People in small flats want bare floors kept free of dust, hair and crumbs without getting out a full-size vacuum cleaner. They need a small robot floor cleaner that sweeps, vacuums and wipes in one pass. It uses no map and no app: it starts at one press, and when it meets a wall or a chair leg it must leave in another direction by itself. It works on level wood, tile and laminate, and goes under low furniture.

A brand selling online will ship it by parcel. Most returns of such goods come from units that arrive broken, arrive dead or jam with hair. It must therefore survive the trip, stop by itself when jammed, and let the owner empty it by hand and change a worn battery with a household screwdriver.

The maker is a plastics moulder with a hand assembly line. Its moulds take at most two side slides, and the line can't adjust or calibrate units one by one.

| Target or limit | Value |
|---|---|
| Volume | 200,000 a year |
| Height | 70 mm at most |
| Size in plan, everything included | 280 mm at most |
| Mass | 600 g at most |
| Running time on a charge | 1 h |
| Travel speed | 0.2 to 0.35 m/s |
| Room for dust | 200 ml at least |
| Dust and damp cloth carried | 50 g |
| Reach when running along a wall | to within 5 mm of it |
| Dry sand picked up | grains of 0.3 mm |
| Hand leaning on the top | 50 N |
| Knock on the front | 30 N |
| Stop when jammed | within 5 s |
| Drop in its parcel | 1 m |
| Charging lead, supplied | 5 V, 3.5 × 1.35 mm barrel plug |

**Design reasoning**

**What the floor and the hand ask for**

I budget 550 g and put half of it, 2.7 N, on the driven wheels. Cloth, bristles and idle wheels should drag with about 0.2 N. I aim for 0.25 m/s, which is a 28 mm wheel at 171 rpm. A collision then brings ½ × 0.55 × 0.25² = 0.017 J, or 17 N mm. The heaviest load in use is the leaning hand. Above the turret all of its 50 N falls on the front wheels, and it can fall on one of them.

**Turning away without a controller**

The usual answer is two driven wheels, each with its own motor, plus bump switches and a controller. That adds a third motor, sensors and wires to a moving bumper, and each of them can arrive dead. I use one driven axle in a turret that can swivel all the way round. A vertical shaft drives it through 24:12 bevel gears. When the robot is blocked, the pinion walks round the bevel gear and the turret swings to a new heading.

The shaft's torque also tries to swing the turret. Each newton of push at the tyres needs 2 × 14 = 28 N mm at that shaft. Four dry pads at 12 mm radius resist with 2.7 × 0.35 × 12 = 11.3 N mm, and normal drag asks only 0.2 × 28 = 5.6, so the turret holds its heading. On a dusty floor the tyres' scrub adds 2.7 × 0.5 × 17.2 = 23 N mm. The swing thus starts at about 1.2 N. The scrub exceeds pads and drag together, so the body trails back into line.

The wheels' outer corners sweep a radius of 25.7 mm, inside a 57 mm well.

**One motor for wheels and brushes**

A 130-size motor gives 0.7 N mm at 10,500 rpm. A one-start worm on a 30-tooth wheel, at an assumed 40% efficiency, gives 0.7 × 30 × 0.4 = 8.4 N mm. An 11:45 pair then drives the turret's shaft; 12:44 would fit the same centres, but with a light load and a full cell it would reach 0.37 m/s, over the limit. Travel takes about 1.4 N mm of the 8.4 and the brushes about 2. A swing takes 8.4, so with the brushes the motor is overloaded for about a second; at stall it has 44.

The side brushes stand 68 mm off the centre line with 45 mm reach. Each is 69 mm from its gear shaft. A gear train would need idlers across that gap, and a hair jam would go straight back to the motor. Round belts slip instead: at 0.5 N a strand, a brush can never take more than 1 × 9.5 = 9.5 N mm.

The drive axle is 3 mm steel with 2.5 mm stubs. With 50 N on one wheel, the stub's shoulder sees 50 × 5.6 = 280 N mm, or 183 MPa; low-carbon drawn steel yields at about 300, so it stands a passing lean.

**200 ml under a 70 mm ceiling**

A lower robot gets under more furniture, but only the room below the riser's top counts; above that, dust can fall back out. With the deck at 60 mm and 7 mm left for the air over the riser, that room would be about 160 ml, so I set the deck at 66 mm. A flat bin above the machinery would then have 6.7 mm below the riser's top, so 200 ml would need 300 cm². The whole lid covers about 200. The bin is therefore L-shaped: a deep part between turret and fan, and a shelf over the fan. The filter lies in a collar on the shelf, whose rim stands 2.8 mm above the riser's top and so clear of the dust.

The fan must be low. An impeller stacked on its upright motor would raise everything by about 12 mm, to 79 mm overall. I shape the impeller as a bell that drops over the motor, and the top stays at 67.2 mm.

**Air that lifts sand**

I expect about 0.85 L/s from the fan, at some 250 Pa. Slot and riser share one section of 190 mm², so the air rises at 0.85/0.19 = 4.5 m/s; sand of 0.3 mm sinks at some 2.5. A larger slot would slow the air in proportion. A soft blade behind the slot stops the coarser grit that the air misses; grains under 0.8 mm can pass below it. The nozzle stands 2.5 mm over the floor and would push taller crumbs along, so its front lip has five notches, 6 mm wide and open to 4.5 mm, for those that fit the 4.2 mm slot. The air leaves by four slots underneath.

The filter is 1 mm open felt, and takes about half the fan's pressure. Both of the bin's seals squeeze sideways, so neither lifts the bin off its seat.

**A cloth that isn't a brake**

A cloth pressed down with 2 N would drag with about 1 N, close to the 1.2 N that swings the turret. The cloth therefore hangs from two hook patches and its tail lies on the floor by its own weight. It wipes lightly.

**Bumper and lid**

The bumper only cushions. Two springs take it from about 2 to 6 N over 4 mm, which absorbs some 16 of the 17 N mm. Four posts in slots guide and stop it.

Eight feet carry the lid on the shell. Two inner ribs stand 0.2 mm above the bin's cover, so a hand in the middle is soon held up by the bin as well. The same ribs keep the bin in when the robot is turned over.

**Moulding at this volume**

At 200,000 a year nearly everything is injection moulded. Shells and structure are ABS, mostly with 1.5 mm walls and 1° draft. Bin and impeller are PP. Tyres, nozzle and blade are TPE. The travel gears pair acetal with nylon, because unlike plastics wear each other less. Only the pulleys need two slides. Axle and gear shafts are headed from wire and knurled; felt, foam and cloth are die-cut. Press fits end on a collar, a shoulder or a blind floor, so the line has nothing to set.

**Cell, board and leads**

One protected 18650 cell holds 3.7 × 1.2 = 4.4 Wh. Two motors at 0.5 A draw 3.7 W, which gives 1.2 h. The board sits on the base under the start button and carries the switch, fuses, charger and a latch. The latch cuts both motors after some 2 s over 1.4 A. Every lead lies in the base and none crosses a moving joint. Of the board's four plugs only the two for the motors are alike, and swapping them does no harm.

**Building and mending**

The base takes nozzle, blade, gearbox, turret, brush drives, fan and board in turn. The top shell, with bumper and springs, goes on with six screws from below. The cell sits behind a hatch with one screw. Brushes snap on and the cloth sticks on last, so both can travel loose in the parcel.

**Check against the brief**

- Volume: met; every made piece uses a volume process, with two side slides at most and no adjustment.
- Height: met, 67.2 of 70 mm, over the bumper's boss.
- Plan: met, 248 of 280 mm from a brush tip to the far edge of the body; the body and bumper are 236.5 mm long.
- Mass: to be tested. I estimate the pieces at about 550 g, 50 g under the limit.
- Running time: to be tested; 1.2 h calculated.
- Speed: to be tested; 0.25 m/s at the motor's rated torque. With a light load and a full cell, about 13,700 rpm gives 0.33. That is only 6% under the limit, so it must be measured with a full cell. If it runs over, a 10:46 pair fits the same centres and is 11% slower.
- Dust room: met. Below the riser's top, 151 ml up to the shelf's floor and 6.7 mm at 8.2 ml each above it make 206 ml, against 200 asked. The air keeps 7 mm over the riser.
- Carried 50 g: to be tested; it adds about 0.25 N to the driven wheels.
- Wall reach: met; the body's side stands at 114.5 mm and the brush reaches 68 + 45 = 113, which leaves 1.5 of the 5 mm allowed.
- Sand: to be tested. Crumbs taller than 2.5 mm that meet the nozzle's lip between two notches may be pushed along. Whether the air lifts those that the notches let in, and what the notches cost in suction, has to be tested.
- 50 N hand, 30 N knock and 1 m drop: to be tested. The parcel's padding has to be worked out first.
- Jam stop: missed for a jammed brush, which only slips its belt while the robot runs on, and for jammed drive wheels, which only keep the turret spinning. Sensors on brushes and turret must spot both and trip the latch within 5 s, yet let the normal swing of about a second pass. Their kind and places, their leads and the latch's timing have to be worked out. To be tested for a stalled motor, where the latch is set for about 2 s.
- Charging lead: met at the socket, which takes this plug and 5 V; the lead itself is not part of this design.
- Emptying and battery change: met, by hand and with one screw.
- Leaving obstacles: to be tested. On a dusty floor the tyres grip with only about 1.3 N, close to the 1.2 N that the swing needs. If they slip first, the turret's pads must move in from their 12 mm radius, which eases the swing.
- Start: to be tested; one press latches the switch, but the board's parts that must then run both motors are still to be added.
- Hair and wiping: to be tested, with the cloth pressed only by its own weight.

Two weaknesses remain. Nothing senses a drop, so the robot must be kept from stairs, where it could fall on someone. Drop sensors round the base must trip the latch before a wheel goes over; their kind, number and places have to be worked out, and the stopping distance has to be tested. A 1 mm step asks about 1.1 N at the rear wheels, so it may turn back from mats and thresholds. The brief asks only for level floors, and the manual must state this limit.

The model that follows has neither the jam sensors nor the drop sensors yet, and of the board's parts only the switch and sockets; all must be in it before release.

design.py (build123d, millimetres) builds the pieces and their assembly, and ends with product, the parts list, where each made piece names the folder of its shop programs. Its other words: bodies: what moves as one, the first standing still; joins: how the copies of a body hold; joints: a tree, each at 0 in the pose drawn; after: joints that move first; holds_by: the pair that keeps a setting, or hand, or load; flexible: thin and springy; stops: copies that meet at the end of a range; loops: pins that close a linkage; couples: gears, screws, belts and cables; rolls: how it runs on the floor; springs: their two ends; cables: drawn only; order: each copy with the way it comes from, and how far; show: about six seconds of the product at work; comes_out: pulls right out; along: threaded on before the wire is fixed; limbs: a latch, tab or flap that bends as part of its piece; yearly: how many are made in a year; spec: the ratings, loads, sizes and flows of such a product; turn: leaves its place by turning; drives: what moves each axis; tools: tool points with their payload. Part 1 of 3:

FILE: design.py
"""Bump-and-go sweeping robot: x is forward, y left, z up from the floor under the body's centre."""

import math
from functools import cache

from build123d import *


WALL = 1.5  # of the ABS mouldings
THIN = 1.2  # of the PP and TPE mouldings, and of ribs
DRAFT, FINE = 1, 0.6  # degrees, on walls and on bosses and bores
SIDES = (1, -1)  # left, right
RIB = 1  # on the base's floor and behind faces that show
BIG_PILOT, BIG_CLEAR, BIG_BOSS = 2.05, 2.9, 5.4  # for 2.6 mm tapping screws
SMALL_PILOT, SMALL_CLEAR, SMALL_BOSS = 1.75, 2.5, 4.6  # for 2.2 mm tapping screws

# Top shell
BODY_R, DECK_R = 115, 106.5
SKIRT_Z, CREASE_Z, LEDGE_Z, DECK_Z = 9, 52.5, 62.5, 66
STEP_X, STEP_Y = -12, 104  # where the body steps in behind the bumper
NOSE_X, NOSE_R = 4, 106  # the wall behind the bumper
FORE_X, FORE_R = -5, 95  # the front edge of the deck
GROOVE_OFF, GROOVE_R, GROOVE_DEEP, GROOVE_RIM = 6.5, 3.2, 1.2, 1.5
NOTCH_X, NOTCH_W, NOTCH_Z, NOTCH_FLARE, NOTCH_R = -103, 30, 59, 35, 3
WELL_FRONT, WELL_STEP, WELL_REAR, WELL_Z = 28.6, -18, -84, 32  # the bin's well
WELL_W, WELL_R, SHELF_W, SHELF_R, SHELF_Z = 128, 8, 84, 16, 47.3  # its deep part and its shelf
SCOOP_X, SCOOP_L, SCOOP_Y, SHELF_HOLE = -46, 24, 62, 55.4  # finger scoops, and the way to the fan
SHELL_SCREWS = [(x, s * y) for x, y in ((80, 58), (-24, 100.5), (-88, 52)) for s in SIDES]
PILLAR_Z, PILLAR_BORE = 42, 5.6  # where base and shell meet
JACK_ANGLE, JACK_Z, JACK_R, JACK_PANEL, JACK_NOTCH, JACK_TAGS = 113, 18.5, 112.5, 2, 11.4, 2.6  # the charging socket looks through a notch on the left

# Lid
LID_NOSE, LID_SIDE = 40, [(36, 76), (-38, 68.3), (-112, 56.5)]
LID_GAP, LID_FRONT_GAP, LID_SKIRT_Z = 0.5, 0.8, 63.2
LID_TAB_Y, LID_TAB_W, LID_TAB_END, LID_PLAY = 42, 12, 42.5, 0.1  # two tabs reach under the deck
CATCH_X, CATCH_Z, CATCH_W, CATCH_T, CATCH_BARB, CATCH_ROOM = -96, 51, 6, 1.3, 0.7, 3.8  # the rear catch, from the edge of its strike
CATCH_BEND, STRIKE_LEAN, LID_TIP = 4, 4.5, 17  # degrees
LID_FEET, LID_FOOT_L, LID_OFF = [(-92, 42), (-28, 64), (8, 69), (29, 54)], 6, 150  # on each side, and how far it is drawn off

# Bumper and button
BUMPER_X, BUMPER_R, BUMPER_TOP_R, BUMPER_CREASE_Z = 8, 113.5, 107.5, 53.5
LIP_X, LIP_R, LIP_ROUND = -3, 101, 1  # its inner edge
BUMPER_END = [(-4.5, 130), (-4.5, 109), (2.5, 99)]
EYE_X, EYE_D, EYE_H = 108.5, 13.5, 1.2  # the dished boss
BUMPER_TRAVEL, GUIDE_Z, GUIDE_PLAY = 4, 58.5, 0.3
GUIDE_FOOT = GUIDE_Z - GUIDE_PLAY
GUIDES = {(x, s * y): play for x, y, play in ((102, 20, GUIDE_PLAY), (48.3, 90, 0.7)) for s in SIDES}  # posts in slots, with their side play
SKID_X, SKID_Z = 6, 17  # a rib low on each flank takes the side thrust of a slanting hit
SPRING_X, SPRING_Y, SPRING_Z, SPRING_POCKET, PUSHER_Z = 93, 34, 59.2, 9, 55
SPRING_D, SPRING_WIRE, SPRING_COILS, SPRING_FITTED, SPRING_FREE = 5, 0.4, 5, 8.5, 11
BUTTON_X, BUTTON_L, BUTTON_W, BUTTON_R, BUTTON_Z, BUTTON_SEAM = 59.5, 19.5, 26.5, 4.5, 66.5, 0.5
LAMP_X, LAMP_D = 6.3, 1.6  # from the button's middle
COLLAR_Z = 62.3  # the button's guide ends here

BASE_Z, RIM_Z, RIM_GAP, BASE_CHAMFER = 6, 12.5, 0.3, 4.2
FLOOR_Z = BASE_Z + WALL
TURRET_X, TURRET_WELL_D, ROOF_Z = 72, 57, 29
REAR_X, REAR_Y, HOOD_L, HOOD_W, REAR_AXLE_L = -60, 65, 30.6, 12, 24
BAY_X, BAY_Y, BAY_L, BAY_W, BAY_Z = -5, -82, 72, 20.5, 26.6  # for a protected 18650 cell up to 70.5 long
HATCH_LAP, HATCH_SCREW_X, HATCH_CUP_Z, TONGUE_W = 1.8, -48, 9.3, 8
SLOT_X, SLOT_L, SLOT_END, SLOT_W = 16, 4.2, 3.2, 50  # slot and riser: 0.85 L/s rises through their 190 mm2 at 4.5 m/s
NOZZLE_Z, FLANGE_T, NOZZLE_FLANGE = 2.5, 1.4, (13, 26, 58)
CRUMB_W, CRUMB_Z, CRUMB_PITCH = 6, 4.5, 10  # notches in the nozzle's front lip
NOZZLE_TOP, NOZZLE_LEAD, NOZZLE_SQUEEZE = 20, 1.5, 0.25  # the bin's socket slides over the nozzle
BLADE_X, BLADE_T, BLADE_W, BLADE_FOOT, BLADE_Z = 12, 1.4, 66, 4, 0.8
CLAMP_SCREWS, CLAMP_Z = [(3.8, y) for y in (-27, 0, 27)], 13
KEEL_REAR, KEEL_FRONT, KEEL_Y, KEEL_H = -70, 80, 39, 4  # two ribs stiffen the floor past the slot, and carry the bin's front
CHIMNEY_REAR, CHIMNEY_FRONT, VENTS, VENT_L, VENT_W, VENT_PITCH = -104, -89, 4, 15, 4.2, 7  # the exhaust goes out below
LINK_X, LINK_REAR, LINK_W, LINK_H, LINK_SLOT = -17, -39.5, 10.6, 7.7, 6.6  # the cell's connector lies in a niche over the cell
PAD_L, PAD_W, PAD_T = 10, 8, 2  # foam between the two, and at the cell's end
WIRE_CLIPS, CLIP_H, CELL_CLIP_X = [(-30, 54, 90), (5, 73, 0), (36, 54, 90)], 7.5, 20

WHEEL_D, WHEEL_W, RIM_D, TREADS, AXLE_D, STUB_D = 28, 10, 23, 30, 3, 2.5
AXLE_Z, WHEEL_Y, HUB_L, TYRE_STRETCH, AXLE_COLLAR = WHEEL_D / 2, 17.2, 11.2, 0.025, (4, 1.2)
BARB_Z = AXLE_Z - 1.1  # where the base's fingers close under a rear axle
TURRET_R, TURRET_W, TURRET_SCREW_X, CAP_Z, THRUST_R = 19, 22.7, 13.5, 7, 12
BEVEL_M, BEVEL_TEETH, PINION_TEETH, BEVEL_FACE = 0.7, 24, 12, 3
BEVEL_SEAT_Z, BEVEL_BACK_Z, BEVEL_HUB_Z, PINION_BACK = 18, 21, 23.5, 9.65

MODULE, BACKLASH, SHIFT = 0.5, 0.1, 0.3
WORM_WHEEL_TEETH, CLUSTER_TEETH, OUTPUT_TEETH, BRUSH_GEAR_TEETH = 30, 11, 45, 24
WORM_D, WORM_L, WORM_START = 5, 11, 2.2  # pitch diameter, length, gap to the motor's face
CASE_Z, CASE_FLOOR_Z, SPLIT_Z, CEILING_Z = ROOF_Z + WALL, 32.1, 39.7, 43.3
GEAR_Z, GEAR_W, WORM_WHEEL_W = 33.4, 3.6, 4
SHAFT_D, SHAFT_COLLAR, JOURNAL_D, JOURNAL_FLATS, SPIGOT_D = 2, (3.6, 0.8), 6, 4.6, 9.4
KNURL_ROOM = 2.5  # the idler carries no gear on its lower knurl, which runs clear in its boss
SHAFT_Y = MODULE * BRUSH_GEAR_TEETH / 2
SHAFT_X = math.sqrt((MODULE * (CLUSTER_TEETH + OUTPUT_TEETH) / 2) ** 2 - SHAFT_Y**2)
GEAR_SHAFTS = [(SHAFT_X, s * SHAFT_Y) for s in SIDES]
MOTOR_ANGLE, MOTOR_FACE = 135, 10  # the motor lies to the left rear, this far from the mesh
WORM_OFFSET = (MODULE * WORM_WHEEL_TEETH + WORM_D) / 2
CASE_MOUNTS, CASE_SCREWS, CASE_PEGS = [(-6, -17), (-14, 11.5), (22.5, -10)], [(9, -16), (14, 41)], [(-16.5, -3), (26, 17.7)]
GEAR_RATIO, GEAR_EFFICIENCY = WORM_WHEEL_TEETH * OUTPUT_TEETH / CLUSTER_TEETH, 0.4
BEVEL_GATE_R, PINION_GATE_R, GATE_WELL = 3.4, 2.7, 0.6  # the gates' stubs lie in dimples, clear of the thrust faces
OUTPUT_TOP = CEILING_Z - 0.8  # the journal's end, with its gate, runs clear of the cover

# Side brushes
BRUSH_X, BRUSH_Y, BRUSH_R, BRUSH_TURN = 55, 68, 45, 82
TUFT_ANGLES, TUFT_W, TUFT_STRANDS = [fan + a for fan in (0, 180) for a in (-29, 0, 29)], 9, 7
TUFT_D, TUFT_START, TUFT_Z, TUFT_DROOP = 2, 7, 6.1, 22  # the root in the hub; unbent, the tip would reach 9 below the floor
BRUSH_HUB_D, BRUSH_HUB_Z, SOCKET_Z, HEXAGON = 24, 2.2, 7, 4
FLANGE_D, FLANGE_Z, HOOK_W, HOOK_T, HOOK_BARB = 11.4, 11, 5, 1, 0.6  # a hub's two hooks close over its shaft's flange
RECESS_D, RECESS_Z, TOWER_Z, BRUSH_SHAFT_D, BRUSH_FLATS = 31, 13, 47.3, 7, 5.2
BELT_Z, BELT_D, SMALL_PULLEY, BIG_PULLEY, PULLEY_W = 50.6, 1.5, 9.5, 19, 4.2
BELT_RUN = Vector(BRUSH_X - TURRET_X - SHAFT_X, BRUSH_Y - SHAFT_Y)
PULLEY_TOP = BELT_Z + PULLEY_W / 2

FAN_X, FAN_FLOOR_Z, FAN_MOTOR_Z, FAN_SPLIT_Z, FAN_TOP_Z = -55, 24, 36.2, 38.2, 45.6
SCROLL_TURN, SCROLL_R, SCROLL_GROWTH, DUCT_W, INLET_D, DOME_D = 37, 32, 5, 24, 37, 46
FAN_SCREWS = [(23, 33), (23, -30), (-21, -30), (-25, 35.5)]
IMPELLER_D, IMPELLER_DISC_D, IMPELLER_Z, IMPELLER_TOP_Z, BLADES = 50, 38, 26.5, 37.4, 14
WEAR_RING_R, WEAR_RING_H, WEAR_GAP = 20, 2.2, 0.4  # a ring on the impeller runs in a groove of the cover, and keeps the air from leaking back
BIN_WALL, BIN_GAP, BIN_Z, BIN_TOP_Z, RISER_Z = 1, 0.5, 16.5, 62.2, 55
LUG_Y, LUG_Z, CLASP_W = SHELF_W / 2 + 0.4, 56.4, 8  # the cover's two hooks close under lugs on the bin
FILTER_D, FILTER_OPEN, FILTER_T, FILTER_COLLAR_Z = 48, 43, 1, 57.8
SEAL_D, SEAL_T, SEAL_SQUEEZE, SLEEVE_D, SLEEVE_Z = 53, 5, 1.1, 54.4, 40.3  # the bin's sleeve squeezes a ring of soft (5 kPa) foam from the side, so nothing lifts the bin
MOP_T, PATCH, PATCH_T, PATCH_X, PATCH_Y = 2, 23, 1.2, -6.5, 56
MOP_LIFT = BASE_Z - 2 * PATCH_T - MOP_T  # the cloth hangs this clear under its patches, and its tail lies on the floor by its own weight
MOP_FOLD, MOP_DROOP, MOP_BEND = -21, 12, 10
MOP_HALF = [(7, 69, 3), (-34, 69, 18), (-70, 26, 50)]  # corners and their radii
MOP_CORNERS = [*MOP_HALF, *[(x, -y, r) for x, y, r in MOP_HALF[::-1]]]

BOARD_Z, BOARD_T = 53.3, 1.6
BOARD_TOP = BOARD_Z + BOARD_T
BOARD_OUTLINE = [(-16, -30), (-5.5, -30), (10.5, -14), (10.5, 14), (-5.5, 30), (-16, 30)]  # about the switch
BOARD_SCREWS = [(-1.5, s * 19.5) for s in SIDES]
PLUG_X, PLUG_OUT = BOARD_OUTLINE[0][0], 2  # the sockets' mouths stand at the board's rear edge
# JST side-entry sockets: pitch, width beyond the outer pins, height, mouth to pins, length, pins' holes
PH, XH = (2, 3.9, 4.8, 6.25, 7.6, 0.75), (2.5, 4.9, 6.1, 9.2, 11.5, 0.95)
SOCKETS = {"drive": (24, PH, 2), "jack": (12, PH, 4), "fan": (0, PH, 2), "cell": (-22, XH, 3)}  # place, series and ways: only the motors' plugs are alike
SWITCH_W, SWITCH_H, SWITCH_OUT, SWITCH_STEM, SWITCH_TRAVEL, SWITCH_LATCHED = 5.8, 7, 10, 2.8, 2, 1.2
SWITCH_PINS, SWITCH_HOLE = [(s * 2.25, y) for s in SIDES for y in (-2, 0, 2)], 0.9
MOTOR_D, MOTOR_FLATS, MOTOR_L, MOTOR_BOSS, MOTOR_SHAFT_L, MOTOR_TAGS = 20.1, 15.1, 25, 6.1, 9, 6.6  # 130 size
CELL_D, CELL_L = 18.6, 69  # 18650 with its protection circuit
WIRE_D, WIRE_BEND, WIRE_PITCH, LOOM_Z = 1.2, 4, 1.4, 34.6  # 24 AWG; the leads turn up to their plugs at this height

CUT, COMMON = Mode.SUBTRACT, Mode.INTERSECT
UP, DOWN = (Align.CENTER, Align.CENTER, Align.MIN), (Align.CENTER, Align.CENTER, Align.MAX)


def tan(degrees):
    return math.tan(math.radians(degrees))


def polar(r, degrees):
    return r * math.cos(math.radians(degrees)), r * math.sin(math.radians(degrees))


def prism(sketch, z0, z1, taper=DRAFT):
    """The sketch, true to size at z0, drawn to z1 and narrowing that way by the taper."""
    solid = Solid.extrude(Pos(0, 0, z0) * sketch.face(), (0, 0, z1 - z0))
    if not taper:
        return solid
    walls = [face for face in solid.faces() if abs(face.normal_at().Z) < 0.5]
    return solid.draft(walls, Plane((0, 0, z0), z_dir=(0, 0, z1 - z0)), taper)


def outline(points, radius=0):
    with BuildSketch() as sketch:
        Polygon(*points, align=None)
        if radius:
            fillet(sketch.vertices(), radius)
    return sketch.sketch


def slab(x0, x1, y, width, z0, z1, radius=0, taper=DRAFT):
    """A block from x0 to x1, centred on y."""
    return prism(outline([(x0, y - width / 2), (x1, y - width / 2), (x1, y + width / 2), (x0, y + width / 2)], radius), z0, z1, taper)


def turned(profile, at=(0, 0), rounded=(), radius=1):
    """A profile of (r, z) revolved about an upright axis; the corners listed are rounded."""
    with BuildPart() as part:
        with BuildSketch(Plane.XZ) as sketch:
            Polygon(*profile, align=None)
            if rounded:
                fillet([sketch.vertices().sort_by_distance(profile[k])[0] for k in rounded], radius)
        revolve(axis=Axis.Z)
    return Pos(*at) * part.solid()


def post(at, d, tip, root, taper=FINE, lead=0):
    """A boss or core pin, d across at its tip and growing toward its root, where a lead-in may flare it."""
    r, way = d / 2 + abs(root - tip) * tan(taper), math.copysign(1, tip - root)
    foot = [(r + lead, root), (r, root + way * lead)] if lead else [(r, root)]
    return turned([(0, root), *foot, (d / 2, tip), (0, tip)], at)


def bore(at, d, mouth, end, lead=0):
    """A plain hole or seat."""
    return post(at, d, end, mouth, 0, lead)


def double_d(d, flats, z0, z1):
    with BuildSketch() as sketch:
        Circle(d / 2)
        Rectangle(2 * d, flats, mode=COMMON)
    return prism(sketch.sketch, z0, z1, FINE)


def hexagon(across, z0, z1):
    with BuildSketch() as sketch:
        RegularPolygon(across / 2, 6, major_radius=False)
    return prism(sketch.sketch, z0, z1, FINE)


def ring_of(shape, count):
    return [Rot(0, 0, 360 * k / count) * shape for k in range(count)]


def across(points, y0, y1):
    """A profile of (x, z) drawn from y0 to y1."""
    return Solid.extrude(Pos(0, y0, 0) * (Plane.XZ * outline(points).face()), (0, y1 - y0, 0))


def rod_y(x, z, d, y0, y1):
    return Solid.make_cylinder(d / 2, abs(y1 - y0), Plane((x, min(y0, y1), z), z_dir=(0, 1, 0)))


def draped(plan, path, radius, thickness):
    """A limp sheet of that plan, whose middle follows a path of (x, z) with rounded corners."""
    with BuildSketch() as section:
        with BuildLine():
            FilletPolyline(*path, radius=radius)
        trace(line_width=thickness)
    sheet = Solid.extrude(Pos(0, -BODY_R, 0) * (Plane.XZ * section.face()), (0, 2 * BODY_R, 0))
    return sheet & prism(plan, -1, FLOOR_Z, 0)


# The skin. Each body takes an inset: 0 is its outside, WALL the room in it.


def drum(x, r, crease_z, top_r, inset):
    """A drafted skirt, a chamfer and a flat top."""
    crease_r, foot = r - (crease_z - SKIRT_Z) * tan(DRAFT), SKIRT_Z - inset
    slope = math.degrees(math.atan2(crease_r - top_r, DECK_Z - crease_z))
    crease, top = (crease_r - inset, crease_z - inset * tan(slope / 2)), (top_r - inset * tan(45 - slope / 2), DECK_Z - inset)
    return turned([(0, foot), (r - inset + inset * tan(DRAFT), foot), crease, top, (0, top[1])], (x, 0), () if inset else (2, 3))


def lid_side(grow, side):
    return [(x, side * (y + grow)) for x, y in LID_SIDE]


def lid_plan(grow, front):
    """Bowed at the front and sides, and running out past the rear of the body."""
    left, right = ([(x + front * (k == 0), y) for k, (x, y) in enumerate(lid_side(grow, s))] for s in SIDES)
    with BuildSketch() as plan:
        with BuildLine():
            ThreePointArc(right[0], (LID_NOSE + front, 0), left[0])
            ThreePointArc(*left)
            Line(left[2], right[2])
            ThreePointArc(*right[::-1])
        make_face()
    return plan.sketch


def groove(side, inset):
    with BuildPart() as part:
        with BuildLine(Plane.XY.offset(DECK_Z + GROOVE_R - GROOVE_DEEP)) as path:
            ThreePointArc(*lid_side(GROOVE_OFF, side))
        arc = path.edge()
        revolve(Plane(arc @ 1, z_dir=arc % 1) * Face(Wire.make_circle(GROOVE_R + inset)), Axis(arc.arc_center, (0, 0, -side)), 8)
        add(bore((FORE_X, 0), 2 * (FORE_R - GROOVE_RIM + inset), DECK_Z + 9, 0).fuse(slab(-BODY_R, 0, 0, 2 * BODY_R, 0, DECK_Z + 9, taper=0)), mode=COMMON)
        add(bore((0, 0), 2 * (DECK_R - GROOVE_RIM + inset), DECK_Z + 9, 0), mode=COMMON)
    return part.solid()


def bin_well(grow, top, bottom):
    """The L-shaped hollow that the bin stands in; the bin itself when shrunk."""
    flare = (top - LEDGE_Z) * tan(DRAFT) + grow
    return [
        slab(WELL_STEP - flare, WELL_FRONT + flare, 0, WELL_W + 2 * flare, top, bottom, WELL_R + flare),
        slab(WELL_REAR - flare, 0, 0, SHELF_W + 2 * flare, top, SHELF_Z - (grow if grow >= 0 else grow + BIN_GAP), SHELF_R + flare),
    ]


def lid_recess(inset):
    return prism(lid_plan(LID_GAP + inset, LID_FRONT_GAP + inset), DECK_Z, LEDGE_Z - inset)


def finger_notch(inset):
    """Flared, with rounded corners at its floor."""
    notch = slab(-BODY_R - 5, NOTCH_X + inset / 2, 0, NOTCH_W + inset, NOTCH_Z - inset, LEDGE_Z + 1, 4, -NOTCH_FLARE)
    return notch.fillet(NOTCH_R, notch.edges().group_by(Axis.Z)[0])


def spring_pocket(side, inset):
    """It holds a bumper spring already squeezed; the bumper's pusher enters by the slit in its front."""
    y, floor = side * SPRING_Y, SPRING_Z - SPRING_D / 2 - 0.2
    return [
        slab(SPRING_X - inset, SPRING_X + SPRING_POCKET + inset, y, SPRING_D + 0.4 + 2 * inset, floor - inset, DECK_Z, taper=-DRAFT),
        slab(SPRING_X + SPRING_FITTED - BUMPER_TRAVEL - 0.5 - inset, BODY_R, y, RIB + 1.4 + 2 * inset, PUSHER_Z - 0.4 - inset, DECK_Z, taper=-FINE),
    ]


@cache
def shell_body(inset):
    top, ledge, foot = DECK_Z - inset, LEDGE_Z - inset, SKIRT_Z - inset
    with BuildPart() as body:
        add(slab(-2 * BODY_R, STEP_X - inset, 0, 3 * BODY_R, top, foot, taper=-DRAFT))
        add(post((FORE_X, 0), 2 * (FORE_R - inset), top, ledge, 3))
        blend = [(STEP_X - inset - 4, STEP_Y + 5 - inset), (FORE_X + 3 - inset, FORE_R - 3 - inset)]
        add(prism(outline([*[(x, -y) for x, y in blend], *blend[::-1]]), top, ledge, -3))
        add(drum(0, BODY_R, CREASE_Z, DECK_R, inset), mode=COMMON)
        add(post((NOSE_X, 0), 2 * (NOSE_R - inset), ledge, foot, DRAFT))
        add([groove(s, inset) for s in SIDES], mode=CUT)
        add(lid_recess(inset), mode=CUT)
        add(finger_notch(inset), mode=CUT)
        add(bin_well(inset, DECK_Z, 0), mode=CUT)
        add(slab(SCOOP_X - SCOOP_L / 2 - inset, SCOOP_X + SCOOP_L / 2 + inset, 0, 2 * (SCOOP_Y + inset), SHELF_Z - inset, DECK_Z, SCOOP_L / 3 + inset, -DRAFT), mode=CUT)
        add([room for s in SIDES for room in spring_pocket(s, inset)], mode=CUT)
    return body.solid()


def below_well():
    """The well's walls end above the base, and leave room for the leads."""
    return slab(WELL_STEP - 3, WELL_FRONT + 3, 0, WELL_W + 6, WELL_Z, 0, WELL_R, 0)


JACK_TURN = Rot(0, 0, JACK_ANGLE)
JACK_PLACE = JACK_TURN * Pos(JACK_R, 0, JACK_Z) * Rot(0, 90, 0)


def jack_arch(d, width, open_z):
    """An opening round the socket's axis that runs out upward or downward."""
    near, far = JACK_R - JACK_PANEL - 2, BODY_R + 2
    seat = Solid.make_cylinder(d / 2, far - near, Plane((near, 0, JACK_Z), z_dir=(1, 0, 0)))
    if width < d:
        seat &= slab(near, far, 0, width, 0, DECK_Z, taper=0)
    return JACK_TURN * seat.fuse(slab(near, far, 0, width, JACK_Z, open_z, taper=-DRAFT))


def catch_way():
    """The room that the lid's catch passes through, down the face of its strike."""
    lean = (LEDGE_Z - CATCH_Z) * tan(STRIKE_LEAN)
    return Pos(CATCH_X, 0) * across([(0, CATCH_Z), (CATCH_ROOM - 0.4, CATCH_Z), (CATCH_ROOM, LEDGE_Z), (-lean, LEDGE_Z)], -CATCH_W / 2 - 1.25, CATCH_W / 2 + 1.25)


def tab_windows():
    """The lid's tabs pass under the deck here."""
    return [slab(LID_NOSE - 2, LID_TAB_END + 1, s * LID_TAB_Y, LID_TAB_W + 0.6, DECK_Z - WALL, LEDGE_Z - WALL, taper=-DRAFT) for s in SIDES]


def skid():
    """Upright beside the bumper's foot, with a ramp above that leads the bumper on; it points along x."""
    face, root = BUMPER_R - WALL - GUIDE_PLAY, NOSE_R - 0.2
    side = [(root, SKIRT_Z), (face, SKIRT_Z), (face - (SKID_Z - SKIRT_Z) * tan(DRAFT), SKID_Z), (root, SKID_Z + 9)]
    return across(side, -WALL, WALL) & slab(0, BODY_R, 0, WALL, SKIRT_Z, DECK_Z, taper=FINE)


def button_block(grow, z0, z1, taper):
    return slab(-BUTTON_L / 2 - grow, BUTTON_L / 2 + grow, 0, BUTTON_W + 2 * grow, z0, z1, BUTTON_R + grow, taper)


def guide_slot(at, grow, z0, z1, taper):
    r = SMALL_BOSS / 2 + GUIDES[at] + grow
    with BuildSketch() as slot:
        with Locations((at[0] - BUMPER_TRAVEL / 2, at[1])):
            SlotOverall(BUMPER_TRAVEL + 2 * (r - GUIDES[at]), 2 * r)
    return prism(slot.sketch, z0, z1, taper)


@cache
def make_top_shell():
    with BuildPart() as inside:
        add([post(at, BIG_BOSS, PILLAR_Z, DECK_Z) for at in SHELL_SCREWS])
        add(Pos(BUTTON_X, 0) * button_block(0.4 + THIN, COLLAR_Z, DECK_Z, -DRAFT))
        add([guide_slot(at, THIN, GUIDE_Z, LEDGE_Z, -DRAFT) for at in GUIDES])
        add(slab(CATCH_X - THIN, CATCH_X, 0, CATCH_W, CATCH_Z, LEDGE_Z, taper=-STRIKE_LEAN))  # strike
    with BuildPart() as shell:
        add(shell_body(0))
        add([shell_body(WALL) - inside.part, below_well()], mode=CUT)
        add([post(at, BIG_PILOT - 0.25, (DECK_Z if abs(at[1]) > FORE_R else LEDGE_Z) - WALL, PILLAR_Z, 0.5, 0.3) for at in SHELL_SCREWS], mode=CUT)
        add(Pos(BUTTON_X, 0) * button_block(0.3, COLLAR_Z, DECK_Z, -DRAFT), mode=CUT)
        add(Pos(BUTTON_X, 0) * button_block(0.3, DECK_Z - BUTTON_SEAM, DECK_Z, -45), mode=CUT)
        add([guide_slot(at, 0, GUIDE_Z, LEDGE_Z, -FINE) for at in GUIDES], mode=CUT)
        add([catch_way(), *tab_windows()], mode=CUT)
        add(bore((FAN_X, 0), SHELF_HOLE, SHELF_Z, SHELF_Z - WALL, 0.4), mode=CUT)
        add(jack_arch(JACK_NOTCH, JACK_NOTCH, SKIRT_Z), mode=CUT)
        add([Pos(SKID_X, 0) * Rot(0, 0, s * 90) * skid() for s in SIDES])
        foot_x, foot_y = LID_FEET[0]
        for x in (foot_x - LID_PLAY - THIN, foot_x + LID_FOOT_L + LID_PLAY):  # the lid's rear feet stand between stops
            add([slab(x, x + THIN, s * foot_y, 6, LEDGE_Z, LEDGE_Z + WALL, taper=10) for s in SIDES])
    return shell.part


@cache
def bumper_body(inset):
    """All that lies ahead of the bumper's ends and outside its lip."""
    with BuildPart() as body:
        add(drum(BUMPER_X, BUMPER_R, BUMPER_CREASE_Z, BUMPER_TOP_R, inset))
        add(post((LIP_X, 0), 2 * (LIP_R + inset), DECK_Z + 1, LEDGE_Z + 0.1, 0), mode=CUT)
        if not inset:
            add(bore((LIP_X, 0), 2 * LIP_R, LEDGE_Z + 1, 0), mode=CUT)
        rear = [(-2 * BODY_R, BUMPER_END[0][1]), *BUMPER_END]
        behind = outline([*[(x, -y) for x, y in rear], *rear[::-1]])
        add(prism(behind, DECK_Z, 0, FINE), mode=CUT)
        if inset:
            add(Pos(inset, 0) * prism(behind, DECK_Z, LEDGE_Z + 0.1, 0), mode=CUT)  # the lip runs round the ends
        else:
            top = body.edges().group_by(Axis.Z)[-1]
            fillet(top.filter_by(GeomType.CIRCLE).sort_by(SortBy.RADIUS)[0], LIP_ROUND)
    return body.solid()


@cache
def make_bumper():
    face, keeper_x, keeper_z = SPRING_X + SPRING_FITTED, SPRING_X + BUMPER_TRAVEL + 1, SPRING_Z + SPRING_D / 2 + 0.3
    # A pusher has a ramp that takes the spring off its pocket's lips, and a finger that keeps it down
    pusher = [(face + 1.5, PUSHER_Z), (BODY_R + 5, PUSHER_Z), (BODY_R + 5, DECK_Z), (keeper_x, DECK_Z), (keeper_x, keeper_z), (face - 0.04, keeper_z), (face + 0.02, PUSHER_Z + 1.6)]
    with BuildPart() as inside:
        add([post(at, SMALL_BOSS, GUIDE_FOOT, DECK_Z) for at in GUIDES])
        add([Pos(0, s * SPRING_Y) * (across(pusher, -WALL, WALL) & slab(0, 2 * BODY_R, 0, RIB, PUSHER_Z, DECK_Z, taper=-FINE)) for s in SIDES])
    with BuildPart() as bumper:
        add(bumper_body(0))
        add(bumper_body(WALL) - inside.part, mode=CUT)
        add([bore(at, SMALL_PILOT, GUIDE_FOOT, DECK_Z - 1, 0.3) for at in GUIDES], mode=CUT)
        with BuildSketch(Plane.XZ.shift_origin((EYE_X, 0, DECK_Z))):  # the dished boss
            with BuildLine():
                rim, top = EYE_D / 2, EYE_H
                Polyline((0, 0.3), (0, -1), (rim, -1), (rim - 0.1, top - 0.4), (rim - 0.4, top), (rim - 1, top))
                TangentArc((0, 0.3), (rim - 1, top), tangent=(1, 0))
            make_face()
        revolve(axis=Axis((EYE_X, 0, 0), (0, 0, 1)))
    return bumper.part


@cache
def make_lid():
    under, foot = DECK_Z - WALL, LID_SKIRT_Z
    with BuildPart() as lid:
        add(prism(lid_plan(0, 0), DECK_Z, foot, 0))
        chamfer(lid.edges().group_by(Axis.Z)[-1].sort_by(Axis.X)[1:], 0.4)
        add(drum(0, BODY_R, CREASE_Z, DECK_R, 0), mode=COMMON)
        add(prism(lid_plan(-WALL, -WALL), under, LEDGE_Z, 0) & drum(0, BODY_R, CREASE_Z, DECK_R, WALL), mode=CUT)
        for s in SIDES:
            add([slab(x, x + LID_FOOT_L, s * y, RIB, LEDGE_Z, under, taper=0) for x, y in LID_FEET])
            add(slab(-60, 22, s * 30, RIB, BIN_TOP_Z + BIN_WALL + 0.2, under, taper=0))  # keeps the bin in when the robot is turned over
            tab = [(LID_NOSE - 2.3, foot), (LID_TAB_END, foot), (LID_TAB_END, under - 0.5), (LID_TAB_END - 1, under - LID_PLAY), (LID_NOSE - 2.3, under - LID_PLAY)]
            add(across(tab, s * LID_TAB_Y - LID_TAB_W / 2, s * LID_TAB_Y + LID_TAB_W / 2))
        face, tip, z = 0.2, -CATCH_BARB, CATCH_Z - 0.05
        barb = [(face, z + face), (tip, z + tip), (tip, z + tip - 0.4), (face, z - 3), (face + CATCH_T - 0.1, z - 3)]  # it holds by a face of 45 degrees
        catch = [(face - 0.1, under), *barb, (face + CATCH_T + 0.03, under)]
        add(Pos(CATCH_X, 0) * (across(catch, -CATCH_W, CATCH_W) & slab(-3, 3, 0, CATCH_W, under, z - 4)))
    return lid.part


@cache
def make_button():
    under, flange = BOARD_TOP + SWITCH_OUT, COLLAR_Z - 0.3
    with BuildPart() as button:
        add(button_block(0, BUTTON_Z, flange, -DRAFT))
        fillet(button.edges().group_by(Axis.Z)[-1], 0.8)
        add(button_block(WALL, flange, flange - THIN, 0))  # trapped under the deck
        add(button_block(-THIN, under, flange - THIN, -DRAFT), mode=CUT)
        add(slab(-2.5, 2.5, 0, 5, under - 0.8, under, taper=0))
        add(slab(-SWITCH_STEM / 2 + 0.04, SWITCH_STEM / 2 - 0.04, 0, SWITCH_STEM - 0.08, under - 0.8, under, taper=0), mode=CUT)
        add(bore((LAMP_X, 0), LAMP_D, BUTTON_Z, under), mode=CUT)
    return button.part


# The base and what is fixed to it


def tray(inset):
    rear_r = BODY_R - WALL - RIM_GAP
    nose_r = NOSE_R + (LEDGE_Z - SKIRT_Z) * tan(DRAFT) - WALL - RIM_GAP
    step_x = STEP_X + (DECK_Z - RIM_Z) * tan(DRAFT) - WALL - RIM_GAP - inset

    def dish(x, r):
        z0, z1 = BASE_Z + inset, RIM_Z + inset
        return turned([(0, z0), (r - BASE_CHAMFER - inset / 3, z0), (r - inset, SKIRT_Z + inset / 2), (r - inset + (z1 - SKIRT_Z) * tan(DRAFT), z1), (0, z1)], (x, 0))

    return (dish(0, rear_r) & slab(-2 * BODY_R, step_x, 0, 3 * BODY_R, RIM_Z + inset, 0)).fuse(dish(NOSE_X, nose_r))


def vault(x, y, length, width, top, radius, grow):
    """A pocket open below, its roof rounded along x."""
    half, flare = length / 2 + grow, (top + grow - BASE_Z + 1) * tan(DRAFT)
    with BuildSketch(Plane.XZ) as side:
        Polygon((-half - flare, BASE_Z - 1), (half + flare, BASE_Z - 1), (half, top + grow), (-half, top + grow), align=None)
        fillet(side.vertices().group_by(Axis.Y)[-1], radius + grow)
    return Pos(x, y) * (Solid.extrude(Pos(0, -width, 0) * side.face().moved(Plane.XZ.location), (0, 2 * width, 0)) & slab(-length, length, 0, width + 2 * grow, top + grow + 1, 0, taper=-DRAFT))


def hatch_plan(grow):
    with BuildSketch() as plan:
        with Locations((BAY_X, BAY_Y)):
            RectangleRounded(BAY_L + 2 * (HATCH_LAP + grow), BAY_W + 2 * (HATCH_LAP + grow), 1.5 + grow)
        with Locations((HATCH_SCREW_X + 4, BAY_Y)):
            SlotCenterToCenter(8, 7.8 + 2 * grow)
    return plan.sketch


BOARD_POSTS = [(BUTTON_X + x, y) for x, y in BOARD_SCREWS]


def clip(at, turn, foot):
    """Two fingers that grip a stack of leads."""
    return [Pos(*at) * Rot(0, 0, turn) * slab(-1.5, 1.5, s * WIRE_D, THIN, foot + CLIP_H, foot, taper=-FINE) for s in SIDES]


def pockets(grow):
    """What is moulded from the underside; grown by the wall, the humps that stand over it."""
    below = BASE_Z - 1
    found = [post((TURRET_X, 0), TURRET_WELL_D + 2 * grow, ROOF_Z + grow, below, DRAFT)]
    for s in SIDES:
        found.append(post((BRUSH_X, s * BRUSH_Y), RECESS_D + 2 * grow, RECESS_Z + grow, below, DRAFT))
        found.append(post((BRUSH_X, s * BRUSH_Y), BRUSH_SHAFT_D + 0.25 + 2 * grow, TOWER_Z, RECESS_Z, lead=0.3))
        found.append(vault(REAR_X, s * REAR_Y, HOOD_L, HOOD_W, AXLE_Z + HOOD_L / 2, 13, grow))
    found += [post(at, PILLAR_BORE + 2 * grow, PILLAR_Z - WALL + grow, below) for at in SHELL_SCREWS]
    found += [post((FAN_X + x, y), BIG_BOSS - 2 * THIN + 2 * grow * THIN / WALL + 0.2, FAN_SPLIT_Z - 11, below) for x, y in FAN_SCREWS]
    found += [post(at, SMALL_BOSS - 2 * THIN + 2 * grow * THIN / WALL + 0.2, BOARD_Z - 7.5, ROOF_Z) for at in BOARD_POSTS]
    found.append(Pos(BAY_X, BAY_Y) * Rot(0, 0, 90) * vault(0, 0, BAY_W - 1, BAY_L - 0.8, BAY_Z, 9, grow))
    found.append(slab(LINK_REAR - grow, BAY_X + BAY_L / 2 - 0.6 + grow, BAY_Y, LINK_W + 2 * grow, BAY_Z + LINK_H + grow, BAY_Z - 3, taper=-DRAFT))
    found.append(prism(hatch_plan(grow), below, FLOOR_Z + 0.05 + grow, 0))
    found.append(post((HATCH_SCREW_X, BAY_Y), 7.6 + 2 * grow, HATCH_CUP_Z + grow, FLOOR_Z))
    return found


def axle_way(side):
    """The slot by which a rear axle goes up to its seat."""
    half = AXLE_D / 2 + 0.02
    slot = across([(REAR_X - half - 0.25, BASE_Z - 1), (REAR_X + half + 0.25, BASE_Z - 1), (REAR_X + half, AXLE_Z + AXLE_D / 2), (REAR_X - half, AXLE_Z + AXLE_D / 2)], -REAR_AXLE_L / 2 - 0.3, REAR_AXLE_L / 2 + 0.3)
    return Pos(0, side * REAR_Y) * slot


def axle_seat(side):
    return slab(REAR_X - 3.2, REAR_X + 3.2, side * REAR_Y, HOOD_W + 4.4, AXLE_Z + 3, FLOOR_Z, taper=-DRAFT)


def clip_finger():
    """One of the fingers that close under a rear axle, about the axle's middle."""
    return [(1.75, BASE_Z), (2.9, BASE_Z), (2.55, BARB_Z + 0.5), (1.5, BARB_Z + 0.5), (1.15, BARB_Z), (1.6, BARB_Z - 1.6)]


def tongue_slot():
    front = BAY_X + BAY_L / 2
    return slab(front - 2, front + HATCH_LAP + 4, BAY_Y, TONGUE_W + 0.6, FLOOR_Z, FLOOR_Z + WALL + 0.3, taper=0)


def slot_plan(grow):
    half = SLOT_W / 2 + grow
    with BuildSketch() as plan:
        with BuildLine():
            Polyline((SLOT_X + SLOT_END + grow, half), (SLOT_X - grow, half), (SLOT_X - grow, -half), (SLOT_X + SLOT_END + grow, -half))
            ThreePointArc((SLOT_X + SLOT_END + grow, -half), (SLOT_X + SLOT_L + grow, 0), (SLOT_X + SLOT_END + grow, half))
        make_face()
        fillet(plan.vertices(), 1.2 + grow)
    return plan.sketch


@cache
def make_base():
    fan_posts, mounts = [(FAN_X + x, y) for x, y in FAN_SCREWS], [(TURRET_X + x, y) for x, y in CASE_MOUNTS]
    niche_top, relief = BAY_Z + LINK_H, (JACK_Z - 5 - FLOOR_Z) * tan(FINE)
    panel = JACK_TURN * slab(JACK_R - JACK_PANEL - relief, JACK_R + relief, 0, 18, FLOOR_Z, JACK_Z + 7.5, taper=FINE)  # carries the charging socket
    with BuildPart() as base:
        add(tray(0))
        add(tray(WALL) - panel, mode=CUT)
        add(panel & slab(-BODY_R, BODY_R, 0, 2 * BODY_R, RIM_Z - 1, DECK_Z, taper=0))
        add(jack_arch(8.2, 7.4, DECK_Z) & JACK_TURN * slab(0, BODY_R, 0, 20, RIM_Z, DECK_Z, taper=0), mode=CUT)  # for an M8 neck with two flats
        add(pockets(WALL))
        add([post(at, BIG_BOSS, FAN_SPLIT_Z - WALL, FAN_SPLIT_Z - 11) for at in fan_posts])
        add([post(at, BIG_BOSS, SPLIT_Z - WALL, CASE_Z) for at in mounts])
        add([post(at, SMALL_BOSS, BOARD_Z, BOARD_Z - 7.5) for at in BOARD_POSTS])
        add([post(at, SMALL_BOSS, CLAMP_Z, FLOOR_Z) for at in CLAMP_SCREWS])
        add(post((HATCH_SCREW_X, BAY_Y), SMALL_BOSS, HATCH_CUP_Z + 7.5, HATCH_CUP_Z))
        add(Pos(FAN_X, 0) * prism(chimney_plan(THIN - 0.3), FAN_FLOOR_Z, FLOOR_Z, -FINE))
        add(Pos(FAN_X, 0) * prism(chimney_plan(-0.3), FAN_FLOOR_Z, FLOOR_Z, FINE), mode=CUT)
        add([slab(FAN_X + s * 5.2 - THIN / 2, FAN_X + s * 5.2 + THIN / 2, 0, 12, FAN_MOTOR_Z - MOTOR_L, FLOOR_Z, taper=-FINE) for s in SIDES])  # under the fan motor
        add([finger for x, y, turn in WIRE_CLIPS for finger in clip((x, y), turn, FLOOR_Z)])
        add(clip((CELL_CLIP_X, BAY_Y), 0, niche_top + WALL))
        for s in SIDES:
            add(slab(KEEL_REAR, KEEL_FRONT, s * KEEL_Y, RIB, FLOOR_Z + KEEL_H, FLOOR_Z, taper=-FINE))
            add(slab(SLOT_X, SLOT_X + 6, s * KEEL_Y, RIB + 0.1, BIN_Z, FLOOR_Z, taper=-FINE))
            add(axle_seat(s))
            add([slab(REAR_X - 2.5, REAR_X + 2.5, s * REAR_Y + e * (REAR_AXLE_L / 2 + 1), THIN, AXLE_Z + 1.5, FLOOR_Z, taper=-FINE) for e in SIDES])  # end stops
        add(pockets(0), mode=CUT)
        add(slab(-BODY_R, BODY_R, 0, 2 * BODY_R, BASE_Z, 0, taper=0), mode=CUT)
        add([axle_way(s) for s in SIDES], mode=CUT)
        for s in SIDES:
            for e in SIDES:
                finger = [across([(f * x, z) for x, z in clip_finger()], e * (HOOD_W / 2 + 3.4), e * (REAR_AXLE_L / 2 - 0.7)) for f in SIDES]
                add([Pos(REAR_X, s * REAR_Y) * one for one in finger])
        add(tongue_slot(), mode=CUT)
        add([bore(at, BIG_CLEAR, PILLAR_Z, PILLAR_Z - WALL) for at in SHELL_SCREWS], mode=CUT)
        add([post(at, BIG_PILOT - 0.1, FAN_SPLIT_Z - 11, FAN_SPLIT_Z - WALL, FINE, 0.3) for at in fan_posts], mode=CUT)
        add([bore(at, BIG_PILOT, SPLIT_Z - WALL, CASE_Z, 0.3) for at in mounts], mode=CUT)
        add([bore(at, SMALL_PILOT, BOARD_Z, BOARD_Z - 6, 0.3) for at in BOARD_POSTS], mode=CUT)
        add([bore(at, SMALL_PILOT, CLAMP_Z, FLOOR_Z - 0.3, 0.3) for at in CLAMP_SCREWS], mode=CUT)
        add(bore((HATCH_SCREW_X, BAY_Y), SMALL_PILOT, HATCH_CUP_Z, HATCH_CUP_Z + 6.3, 0.3), mode=CUT)
        add(bore((TURRET_X, 0), SPIGOT_D + 0.2, CASE_Z, ROOF_Z, 0.3), mode=CUT)
        add(slab(LINK_REAR + 0.2, LINK_REAR + LINK_SLOT, BAY_Y, LINK_W - 0.2, niche_top, niche_top + WALL, 0.4, 0), mode=CUT)  # passes the lead's plug
        add([slab(x, x + THIN, BAY_Y, LINK_W + 1, niche_top + 0.5, niche_top - 1.4, taper=0) for x in (LINK_X - XH[4] - 0.3 - THIN, LINK_X + PLUG_OUT + 0.3)])  # stop the connector
        add(prism(slot_plan(THIN + 0.35), BASE_Z, FLOOR_Z, 0), mode=CUT)
        add(slab(BLADE_X - BLADE_T / 2 - 0.1, BLADE_X + BLADE_T / 2 + 0.1, 0, BLADE_W + 0.6, BASE_Z, FLOOR_Z, taper=0), mode=CUT)
        vent = Rot(0, 0, SCROLL_TURN) * slab(-VENT_L / 2, VENT_L / 2, 0, VENT_W, BASE_Z, FLOOR_Z, 2, 0)
        add([Pos((CHIMNEY_REAR + CHIMNEY_FRONT) / 2, (k - (VENTS - 1) / 2) * VENT_PITCH) * vent for k in range(VENTS)], mode=CUT)
    return base.part


@cache
def make_hatch():
    front, screw = BAY_X + BAY_L / 2 + HATCH_LAP, (HATCH_SCREW_X, BAY_Y)
    with BuildPart() as hatch:
        add(prism(hatch_plan(-0.2), BASE_Z, FLOOR_Z, 0))
        add(slab(front - 0.7, front + 1, BAY_Y, 2 * BAY_W, BASE_Z, FLOOR_Z, taper=0), mode=CUT)  # room to swing
        add(across([(front - 3, FLOOR_Z), (front + 2.5, FLOOR_Z), (front + 2.5, FLOOR_Z + THIN), (front - HATCH_LAP, FLOOR_Z + THIN)], BAY_Y - TONGUE_W / 2, BAY_Y + TONGUE_W / 2))
        add(post(screw, 7.2, HATCH_CUP_Z, FLOOR_Z))
        add(bore(screw, 4.8, BASE_Z, HATCH_CUP_Z - THIN), mode=CUT)
        add(bore(screw, SMALL_CLEAR, HATCH_CUP_Z, BASE_Z), mode=CUT)
        add([slab(BAY_X + s * 20 - THIN / 2, BAY_X + s * 20 + THIN / 2, BAY_Y, 12, FLOOR_Z, BAY_Z - CELL_D - 0.1, taper=0) for s in SIDES])  # hold the cell up
    return hatch.part


@cache
def make_nozzle():
    rear, front, width = NOZZLE_FLANGE
    with BuildPart() as nozzle:
        add(slab(rear, front, 0, width, FLOOR_Z, FLOOR_Z + FLANGE_T, 1, 0))
        add(prism(slot_plan(THIN + 0.25), FLOOR_Z, NOZZLE_Z, FINE))
        add(prism(slot_plan(THIN), NOZZLE_TOP - NOZZLE_LEAD, FLOOR_Z, -FINE))
        add(prism(slot_plan(THIN), NOZZLE_TOP - NOZZLE_LEAD, NOZZLE_TOP, 18))
        add(prism(slot_plan(0), NOZZLE_TOP, NOZZLE_Z, -FINE), mode=CUT)
        add([slab(SLOT_X + 2, SLOT_X + SLOT_L + 3, k * CRUMB_PITCH, CRUMB_W, NOZZLE_Z - 0.5, CRUMB_Z) for k in range(-2, 3)], mode=CUT)
    return nozzle.part


@cache
def make_blade():
    with BuildPart() as blade:
        add(slab(BLADE_X - BLADE_T / 2, BLADE_X + BLADE_T / 2, 0, BLADE_W, FLOOR_Z, BLADE_Z, taper=2))
        add(slab(BLADE_X - BLADE_FOOT, BLADE_X + BLADE_T / 2, 0, BLADE_W + 4, FLOOR_Z, FLOOR_Z + FLANGE_T, taper=0))
    return blade.part


CLAMP_FOOT = FLOOR_Z + FLANGE_T - 0.2  # squeezes the blade's and the nozzle's flanges


@cache
def make_blade_clamp():
    with BuildPart() as clamp:
        add(slab(-1.5, NOZZLE_FLANGE[1] + 1, 0, BLADE_W + 4, CLAMP_FOOT, CLAMP_FOOT + WALL, 2, 0))
        add(prism(slot_plan(THIN + 0.4), CLAMP_FOOT, CLAMP_FOOT + WALL, 0), mode=CUT)
        add([post(at, SMALL_BOSS + 3, CLAMP_Z + THIN, CLAMP_FOOT, DRAFT) for at in CLAMP_SCREWS])
        add([post(at, SMALL_BOSS + 0.4, CLAMP_Z, CLAMP_FOOT, DRAFT, 0.3) for at in CLAMP_SCREWS], mode=CUT)
        add([bore(at, SMALL_CLEAR, CLAMP_Z + THIN, CLAMP_Z) for at in CLAMP_SCREWS], mode=CUT)
    return clamp.part


# Gears


def flank(module, teeth, shift=0):
    """Root, start of the involute, its middle and its tip: (radius, half the tooth's angle)."""
    pitch = module * teeth / 2
    base, root, tip = pitch * math.cos(math.radians(20)), pitch - module * (1.25 - shift), pitch + module * (1 + shift)
    involute = lambda r: math.sqrt((r / base) ** 2 - 1) - math.acos(base / r)
    half = (module * (math.pi / 2 + 2 * shift * tan(20)) - BACKLASH / 2) / (2 * pitch) + involute(pitch)
    start = max(base, root + 0.1)
    points = [(r, math.degrees(half - involute(r))) for r in (start, (2 * start + tip) / 3, tip)]
    return [(root, math.degrees(half - involute(max(base, root)))), *points]


def spur(teeth, z0, z1, shift=0):
    """Involute teeth, one of them on +x."""
    root, start, middle, tip = flank(MODULE, teeth, shift)
    edges = []
    for k in range(teeth):
        at = lambda point, side, k=k: polar(point[0], 360 * k / teeth + side * point[1])
        edges += [
            Edge.make_line(at(root, -1), at(start, -1)),
            Edge.make_three_point_arc(at(start, -1), at(middle, -1), at(tip, -1)),
            Edge.make_line(at(tip, -1), at(tip, 1)),
            Edge.make_three_point_arc(at(tip, 1), at(middle, 1), at(start, 1)),
            Edge.make_line(at(start, 1), at(root, 1)),
            Edge.make_line(at(root, 1), at(root, -1, k + 1)),
        ]
    return prism(Face(Wire(edges)), z0, z1, 0)


def bevel_gaps(teeth, mate):
    """The tooth gaps of a straight bevel gear whose apex is the origin and whose back lies toward +z; a tooth stands on +x."""
    cone, pitch = math.atan2(teeth, mate), BEVEL_M * teeth / 2
    virtual, heel = teeth / math.cos(cone), BEVEL_M * mate / 2
    points = flank(BEVEL_M, virtual)
    points.append((points[-1][0] + 0.3, points[-1][1] * 0.6))

    def section(size):
        def at(point, side):
            u, v = polar(point[0], side * (180 / virtual - point[1]))
            u -= BEVEL_M * virtual / 2
            return Vector(pitch + u * math.cos(cone), v, heel - u * math.sin(cone)) * size

        left, right = ([at(p, s) for p in points] for s in SIDES)
        sides = [e for p in (left, right) for e in (Edge.make_line(*p[:2]), Edge.make_three_point_arc(*p[1:4]), Edge.make_line(*p[3:]))]
        return Wire([Edge.make_line(left[0], right[0]), Edge.make_line(left[-1], right[-1]), *sides])

    return ring_of(Rot(0, 0, 180 / teeth) * Solid.make_loft([section(0.55), section(1.25)], ruled=True), teeth)


def bevel_tips(teeth, mate):
    """(r, z) of the tips at the toe and at the heel."""
    cone, length = math.atan2(teeth, mate), BEVEL_M * math.hypot(teeth, mate) / 2
    heel = BEVEL_M * (teeth / 2 + math.cos(cone)), BEVEL_M * (mate / 2 - math.sin(cone))
    return tuple(v * (1 - BEVEL_FACE / length) for v in heel), heel


def meshed(turn, teeth, mate, toward):
    """How the mate must stand, seen in the direction toward from a gear that stands at turn."""
    return toward + 180 + 180 / mate + (toward - turn) * teeth / mate


def groove_ring(pitch_d):
    """The vee that a round belt runs in."""
    floor, half = (pitch_d - BELT_D) / 2, 0.55
    wide = half + 3 * tan(20)
    return turned([(floor, BELT_Z - half), (floor + 3, BELT_Z - wide), (floor + 3, BELT_Z + wide), (floor, BELT_Z + half)])


def annulus(inner_r, outer_r, mouth, floor):
    """A coring between hub and rim."""
    return turned([(inner_r, mouth), (outer_r, mouth), (outer_r - 0.1, floor), (inner_r + 0.1, floor)])


def worm_bore():
    """Blind: the worm is pressed on until the motor's shaft meets its floor."""
    return bore((0, 0), SHAFT_D - 0.06, 0, MOTOR_SHAFT_L - WORM_START, 0.2)


@cache
def make_worm():
    lead, root, tip = math.pi * MODULE, WORM_D / 2 - 1.25 * MODULE, WORM_D / 2 + MODULE
    half = lambda r: lead / 4 + BACKLASH / 2 + (r - WORM_D / 2) * tan(20)
    with BuildPart() as turn:
        with BuildLine() as path:
            Helix(lead, lead, WORM_D / 2)
        with BuildSketch(Plane.XZ):
            Polygon((root, -half(root)), (tip + 0.2, -half(tip + 0.2)), (tip + 0.2, half(tip + 0.2)), (root, half(root)), align=None)
        sweep(path=path.wire(), is_frenet=True)
    with BuildPart() as worm:
        add(Rot(0, 0, 45) * turned([(0, 0), (root - 0.1, 0), (tip, 1), (tip, WORM_L - 1), (root - 0.1, WORM_L), (0, WORM_L)]))
        for k in range(-1, round(WORM_L / lead) + 1):
            add(Pos(0, 0, k * lead) * turn.solid(), mode=CUT)
        add(worm_bore(), mode=CUT)
    return worm.part


WORM_WHEEL_Z = SPLIT_Z - WORM_WHEEL_W / 2

COLLAR_SEAT_Z = SPLIT_Z + WORM_WHEEL_W / 2


@cache
def make_cluster_gear():
    with BuildPart() as gear:
        add(spur(CLUSTER_TEETH, GEAR_Z, WORM_WHEEL_Z, SHIFT))
        add(spur(WORM_WHEEL_TEETH, WORM_WHEEL_Z, COLLAR_SEAT_Z))
        add(annulus(2.4, 5.4, COLLAR_SEAT_Z, WORM_WHEEL_Z + WALL), mode=CUT)
        add(bore((0, 0), SHAFT_D - 0.06, COLLAR_SEAT_Z, GEAR_Z, 0.25), mode=CUT)
    return gear.part


BEVEL_WEB_Z = BEVEL_SEAT_Z + THIN
OUTPUT_CORE_Z = BEVEL_WEB_Z + 7


@cache
def make_output_gear():
    top = GEAR_Z + GEAR_W
    with BuildPart() as gear:
        add(spur(OUTPUT_TEETH, GEAR_Z, top, -SHIFT))
        add([annulus(4.2, 8.6, top, top - 1), annulus(4.2, 8.6, GEAR_Z, GEAR_Z + 1)], mode=CUT)
        add([post((0, 0), JOURNAL_D - 0.15, OUTPUT_TOP, top), post((0, 0), JOURNAL_D - 0.2, BEVEL_HUB_Z, GEAR_Z)])
        add(double_d(JOURNAL_D - 0.2, JOURNAL_FLATS, BEVEL_HUB_Z, BEVEL_WEB_Z))
        add(post((0, 0), 2.6, OUTPUT_CORE_Z, CEILING_Z), mode=CUT)
        add(bore((0, 0), SMALL_PILOT, BEVEL_WEB_Z, OUTPUT_CORE_Z, 0.3), mode=CUT)
    return gear.part


@cache
def make_bevel_gear():
    (toe_r, toe_z), (heel_r, heel_z) = bevel_tips(BEVEL_TEETH, PINION_TEETH)
    with BuildPart() as gear:
        add(turned([(0, BEVEL_SEAT_Z), (toe_r - 1.3, BEVEL_SEAT_Z), (toe_r, AXLE_Z + toe_z), (heel_r, AXLE_Z + heel_z), (heel_r + 0.06, BEVEL_BACK_Z), (0, BEVEL_BACK_Z)]))
        add([Pos(0, 0, AXLE_Z) * gap for gap in bevel_gaps(BEVEL_TEETH, PINION_TEETH)], mode=CUT)
        add(post((0, 0), SPIGOT_D - 0.6, BEVEL_HUB_Z, BEVEL_BACK_Z))
        add(double_d(JOURNAL_D - 0.12, JOURNAL_FLATS + 0.08, BEVEL_HUB_Z, BEVEL_WEB_Z), mode=CUT)
        add(bore((0, 0), SMALL_CLEAR, BEVEL_SEAT_Z, BEVEL_WEB_Z), mode=CUT)
        add(bore((0, BEVEL_GATE_R), 1.3, BEVEL_HUB_Z, BEVEL_HUB_Z - GATE_WELL), mode=CUT)
    return gear.part


@cache
def make_bevel_pinion():
    toe, heel = bevel_tips(PINION_TEETH, BEVEL_TEETH)
    with BuildPart() as pinion:
        add(turned([(0, toe[1]), toe, heel, (heel[0] + 0.03, PINION_BACK), (0, PINION_BACK)]))
        add(bevel_gaps(PINION_TEETH, BEVEL_TEETH), mode=CUT)
        add(bore((0, 0), AXLE_D - 0.06, toe[1], PINION_BACK, 0.3), mode=CUT)
        add(bore((PINION_GATE_R, 0), 1.5, PINION_BACK, PINION_BACK - GATE_WELL), mode=CUT)
    return pinion.part


BRUSH_GEAR_Z, GEAR_SHAFT_TOP = CEILING_Z + WALL + 0.3, PULLEY_TOP - THIN


@cache
def make_brush_gear():
    rim_z, root = BELT_Z - PULLEY_W / 2, MODULE * (BRUSH_GEAR_TEETH / 2 - 1.4)
    with BuildPart() as gear:
        add(spur(BRUSH_GEAR_TEETH, BRUSH_GEAR_Z, rim_z))
        add(bore((0, 0), 2 * root, rim_z, PULLEY_TOP))
        add(groove_ring(SMALL_PULLEY), mode=CUT)
        add(annulus(2.2, 3.9, BRUSH_GEAR_Z, rim_z - 0.6), mode=CUT)
        add(bore((0, 0), SHAFT_D - 0.06, BRUSH_GEAR_Z, GEAR_SHAFT_TOP, 0.25), mode=CUT)  # blind: it stops on the shaft's end
    return gear.part


GEAR_SHAFT_Z = CASE_Z + 0.2


def gear_shaft_profile():
    r, (collar_d, collar_t) = SHAFT_D / 2, SHAFT_COLLAR
    low, high = COLLAR_SEAT_Z, COLLAR_SEAT_Z + collar_t
    return [(0, GEAR_SHAFT_Z), (r - 0.2, GEAR_SHAFT_Z), (r, GEAR_SHAFT_Z + 0.3), (r, low), (collar_d / 2, low), (collar_d / 2, high), (r, high), (r, GEAR_SHAFT_TOP - 0.3), (r - 0.2, GEAR_SHAFT_TOP), (0, GEAR_SHAFT_TOP)]


@cache
def make_gear_shaft():
    with BuildPart() as shaft:
        add(turned(gear_shaft_profile()))
    return shaft.part


# Gearbox, about the turret's axis. WORM_PLACE has x along the motor, from the point of mesh.

WORM_PLACE = Pos(*GEAR_SHAFTS[0]) * Rot(0, 0, MOTOR_ANGLE) * Pos(0, -WORM_OFFSET)


def gearbox_rooms(way, grow):
    """The gear room and the motor's room in the cover (way 1) or the case (way -1)."""
    end = (CEILING_Z if way > 0 else CASE_FLOOR_Z) + way * (grow if way > 0 else grow * (CASE_FLOOR_Z - CASE_Z) / WALL)
    motor_end = SPLIT_Z + MOTOR_FLATS / 2 + 0.05 + grow if way > 0 else end
    worm_tip = MOTOR_FACE - WORM_START - WORM_L
    return [
        post((0, 0), MODULE * OUTPUT_TEETH + 2.2 + 2 * grow, end, SPLIT_Z, DRAFT),
        post(GEAR_SHAFTS[0], MODULE * WORM_WHEEL_TEETH + 2.2 + 2 * grow, end, SPLIT_Z, DRAFT),
        slab(SHAFT_X - 4.5 - grow, SHAFT_X + 4.5 + grow, -3, 15 + 2 * grow, SPLIT_Z, end, 3 + grow),
        WORM_PLACE * slab(worm_tip - 1 - grow, MOTOR_FACE - WALL + grow, 2, 11.6 + 2 * grow, SPLIT_Z, end, 1 + grow),
        WORM_PLACE * slab(MOTOR_FACE - 0.15 - grow, MOTOR_FACE + MOTOR_L + 0.15 + grow, 0, MOTOR_D + 0.15 + 2 * grow, SPLIT_Z, motor_end, 0.4 + grow, FINE),
    ]


def gearbox_half(way):
    """Walls, ears, and half of the openings for the motor's boss and tags."""
    with BuildPart() as half:
        add(gearbox_rooms(way, WALL))
        for at, size in [*[(at, 7) for at in CASE_MOUNTS + CASE_SCREWS], *[(at, 4.6) for at in CASE_PEGS]]:
            motor = (WORM_PLACE * Pos(MOTOR_FACE + MOTOR_L / 2, 0)).position
            inner = min([Vector(0, 0), *map(Vector, GEAR_SHAFTS), motor], key=lambda p: (p - Vector(at)).length)
            with BuildSketch(mode=Mode.PRIVATE) as ear:
                SlotCenterPoint((Vector(at) + inner) / 2, at, size)
            add(prism(ear.sketch, SPLIT_Z, SPLIT_Z + way * WALL, 0))
        add(gearbox_rooms(way, 0), mode=CUT)
        add(WORM_PLACE * Pos(MOTOR_FACE, 0, SPLIT_Z) * Rot(0, -90, 0) * bore((0, 0), MOTOR_BOSS + 0.1, -0.5, 2), mode=CUT)
        add(tag_window(way), mode=CUT)
        add([bore(at, BIG_CLEAR, SPLIT_Z - WALL, SPLIT_Z + WALL) for at in CASE_MOUNTS], mode=CUT)
    return half.part


def tag_window(way):
    return WORM_PLACE * slab(MOTOR_FACE + MOTOR_L - 1, MOTOR_FACE + MOTOR_L + 3, 0, 2 * MOTOR_TAGS + 3.5, SPLIT_Z, SPLIT_Z + way * 3.3, taper=5)
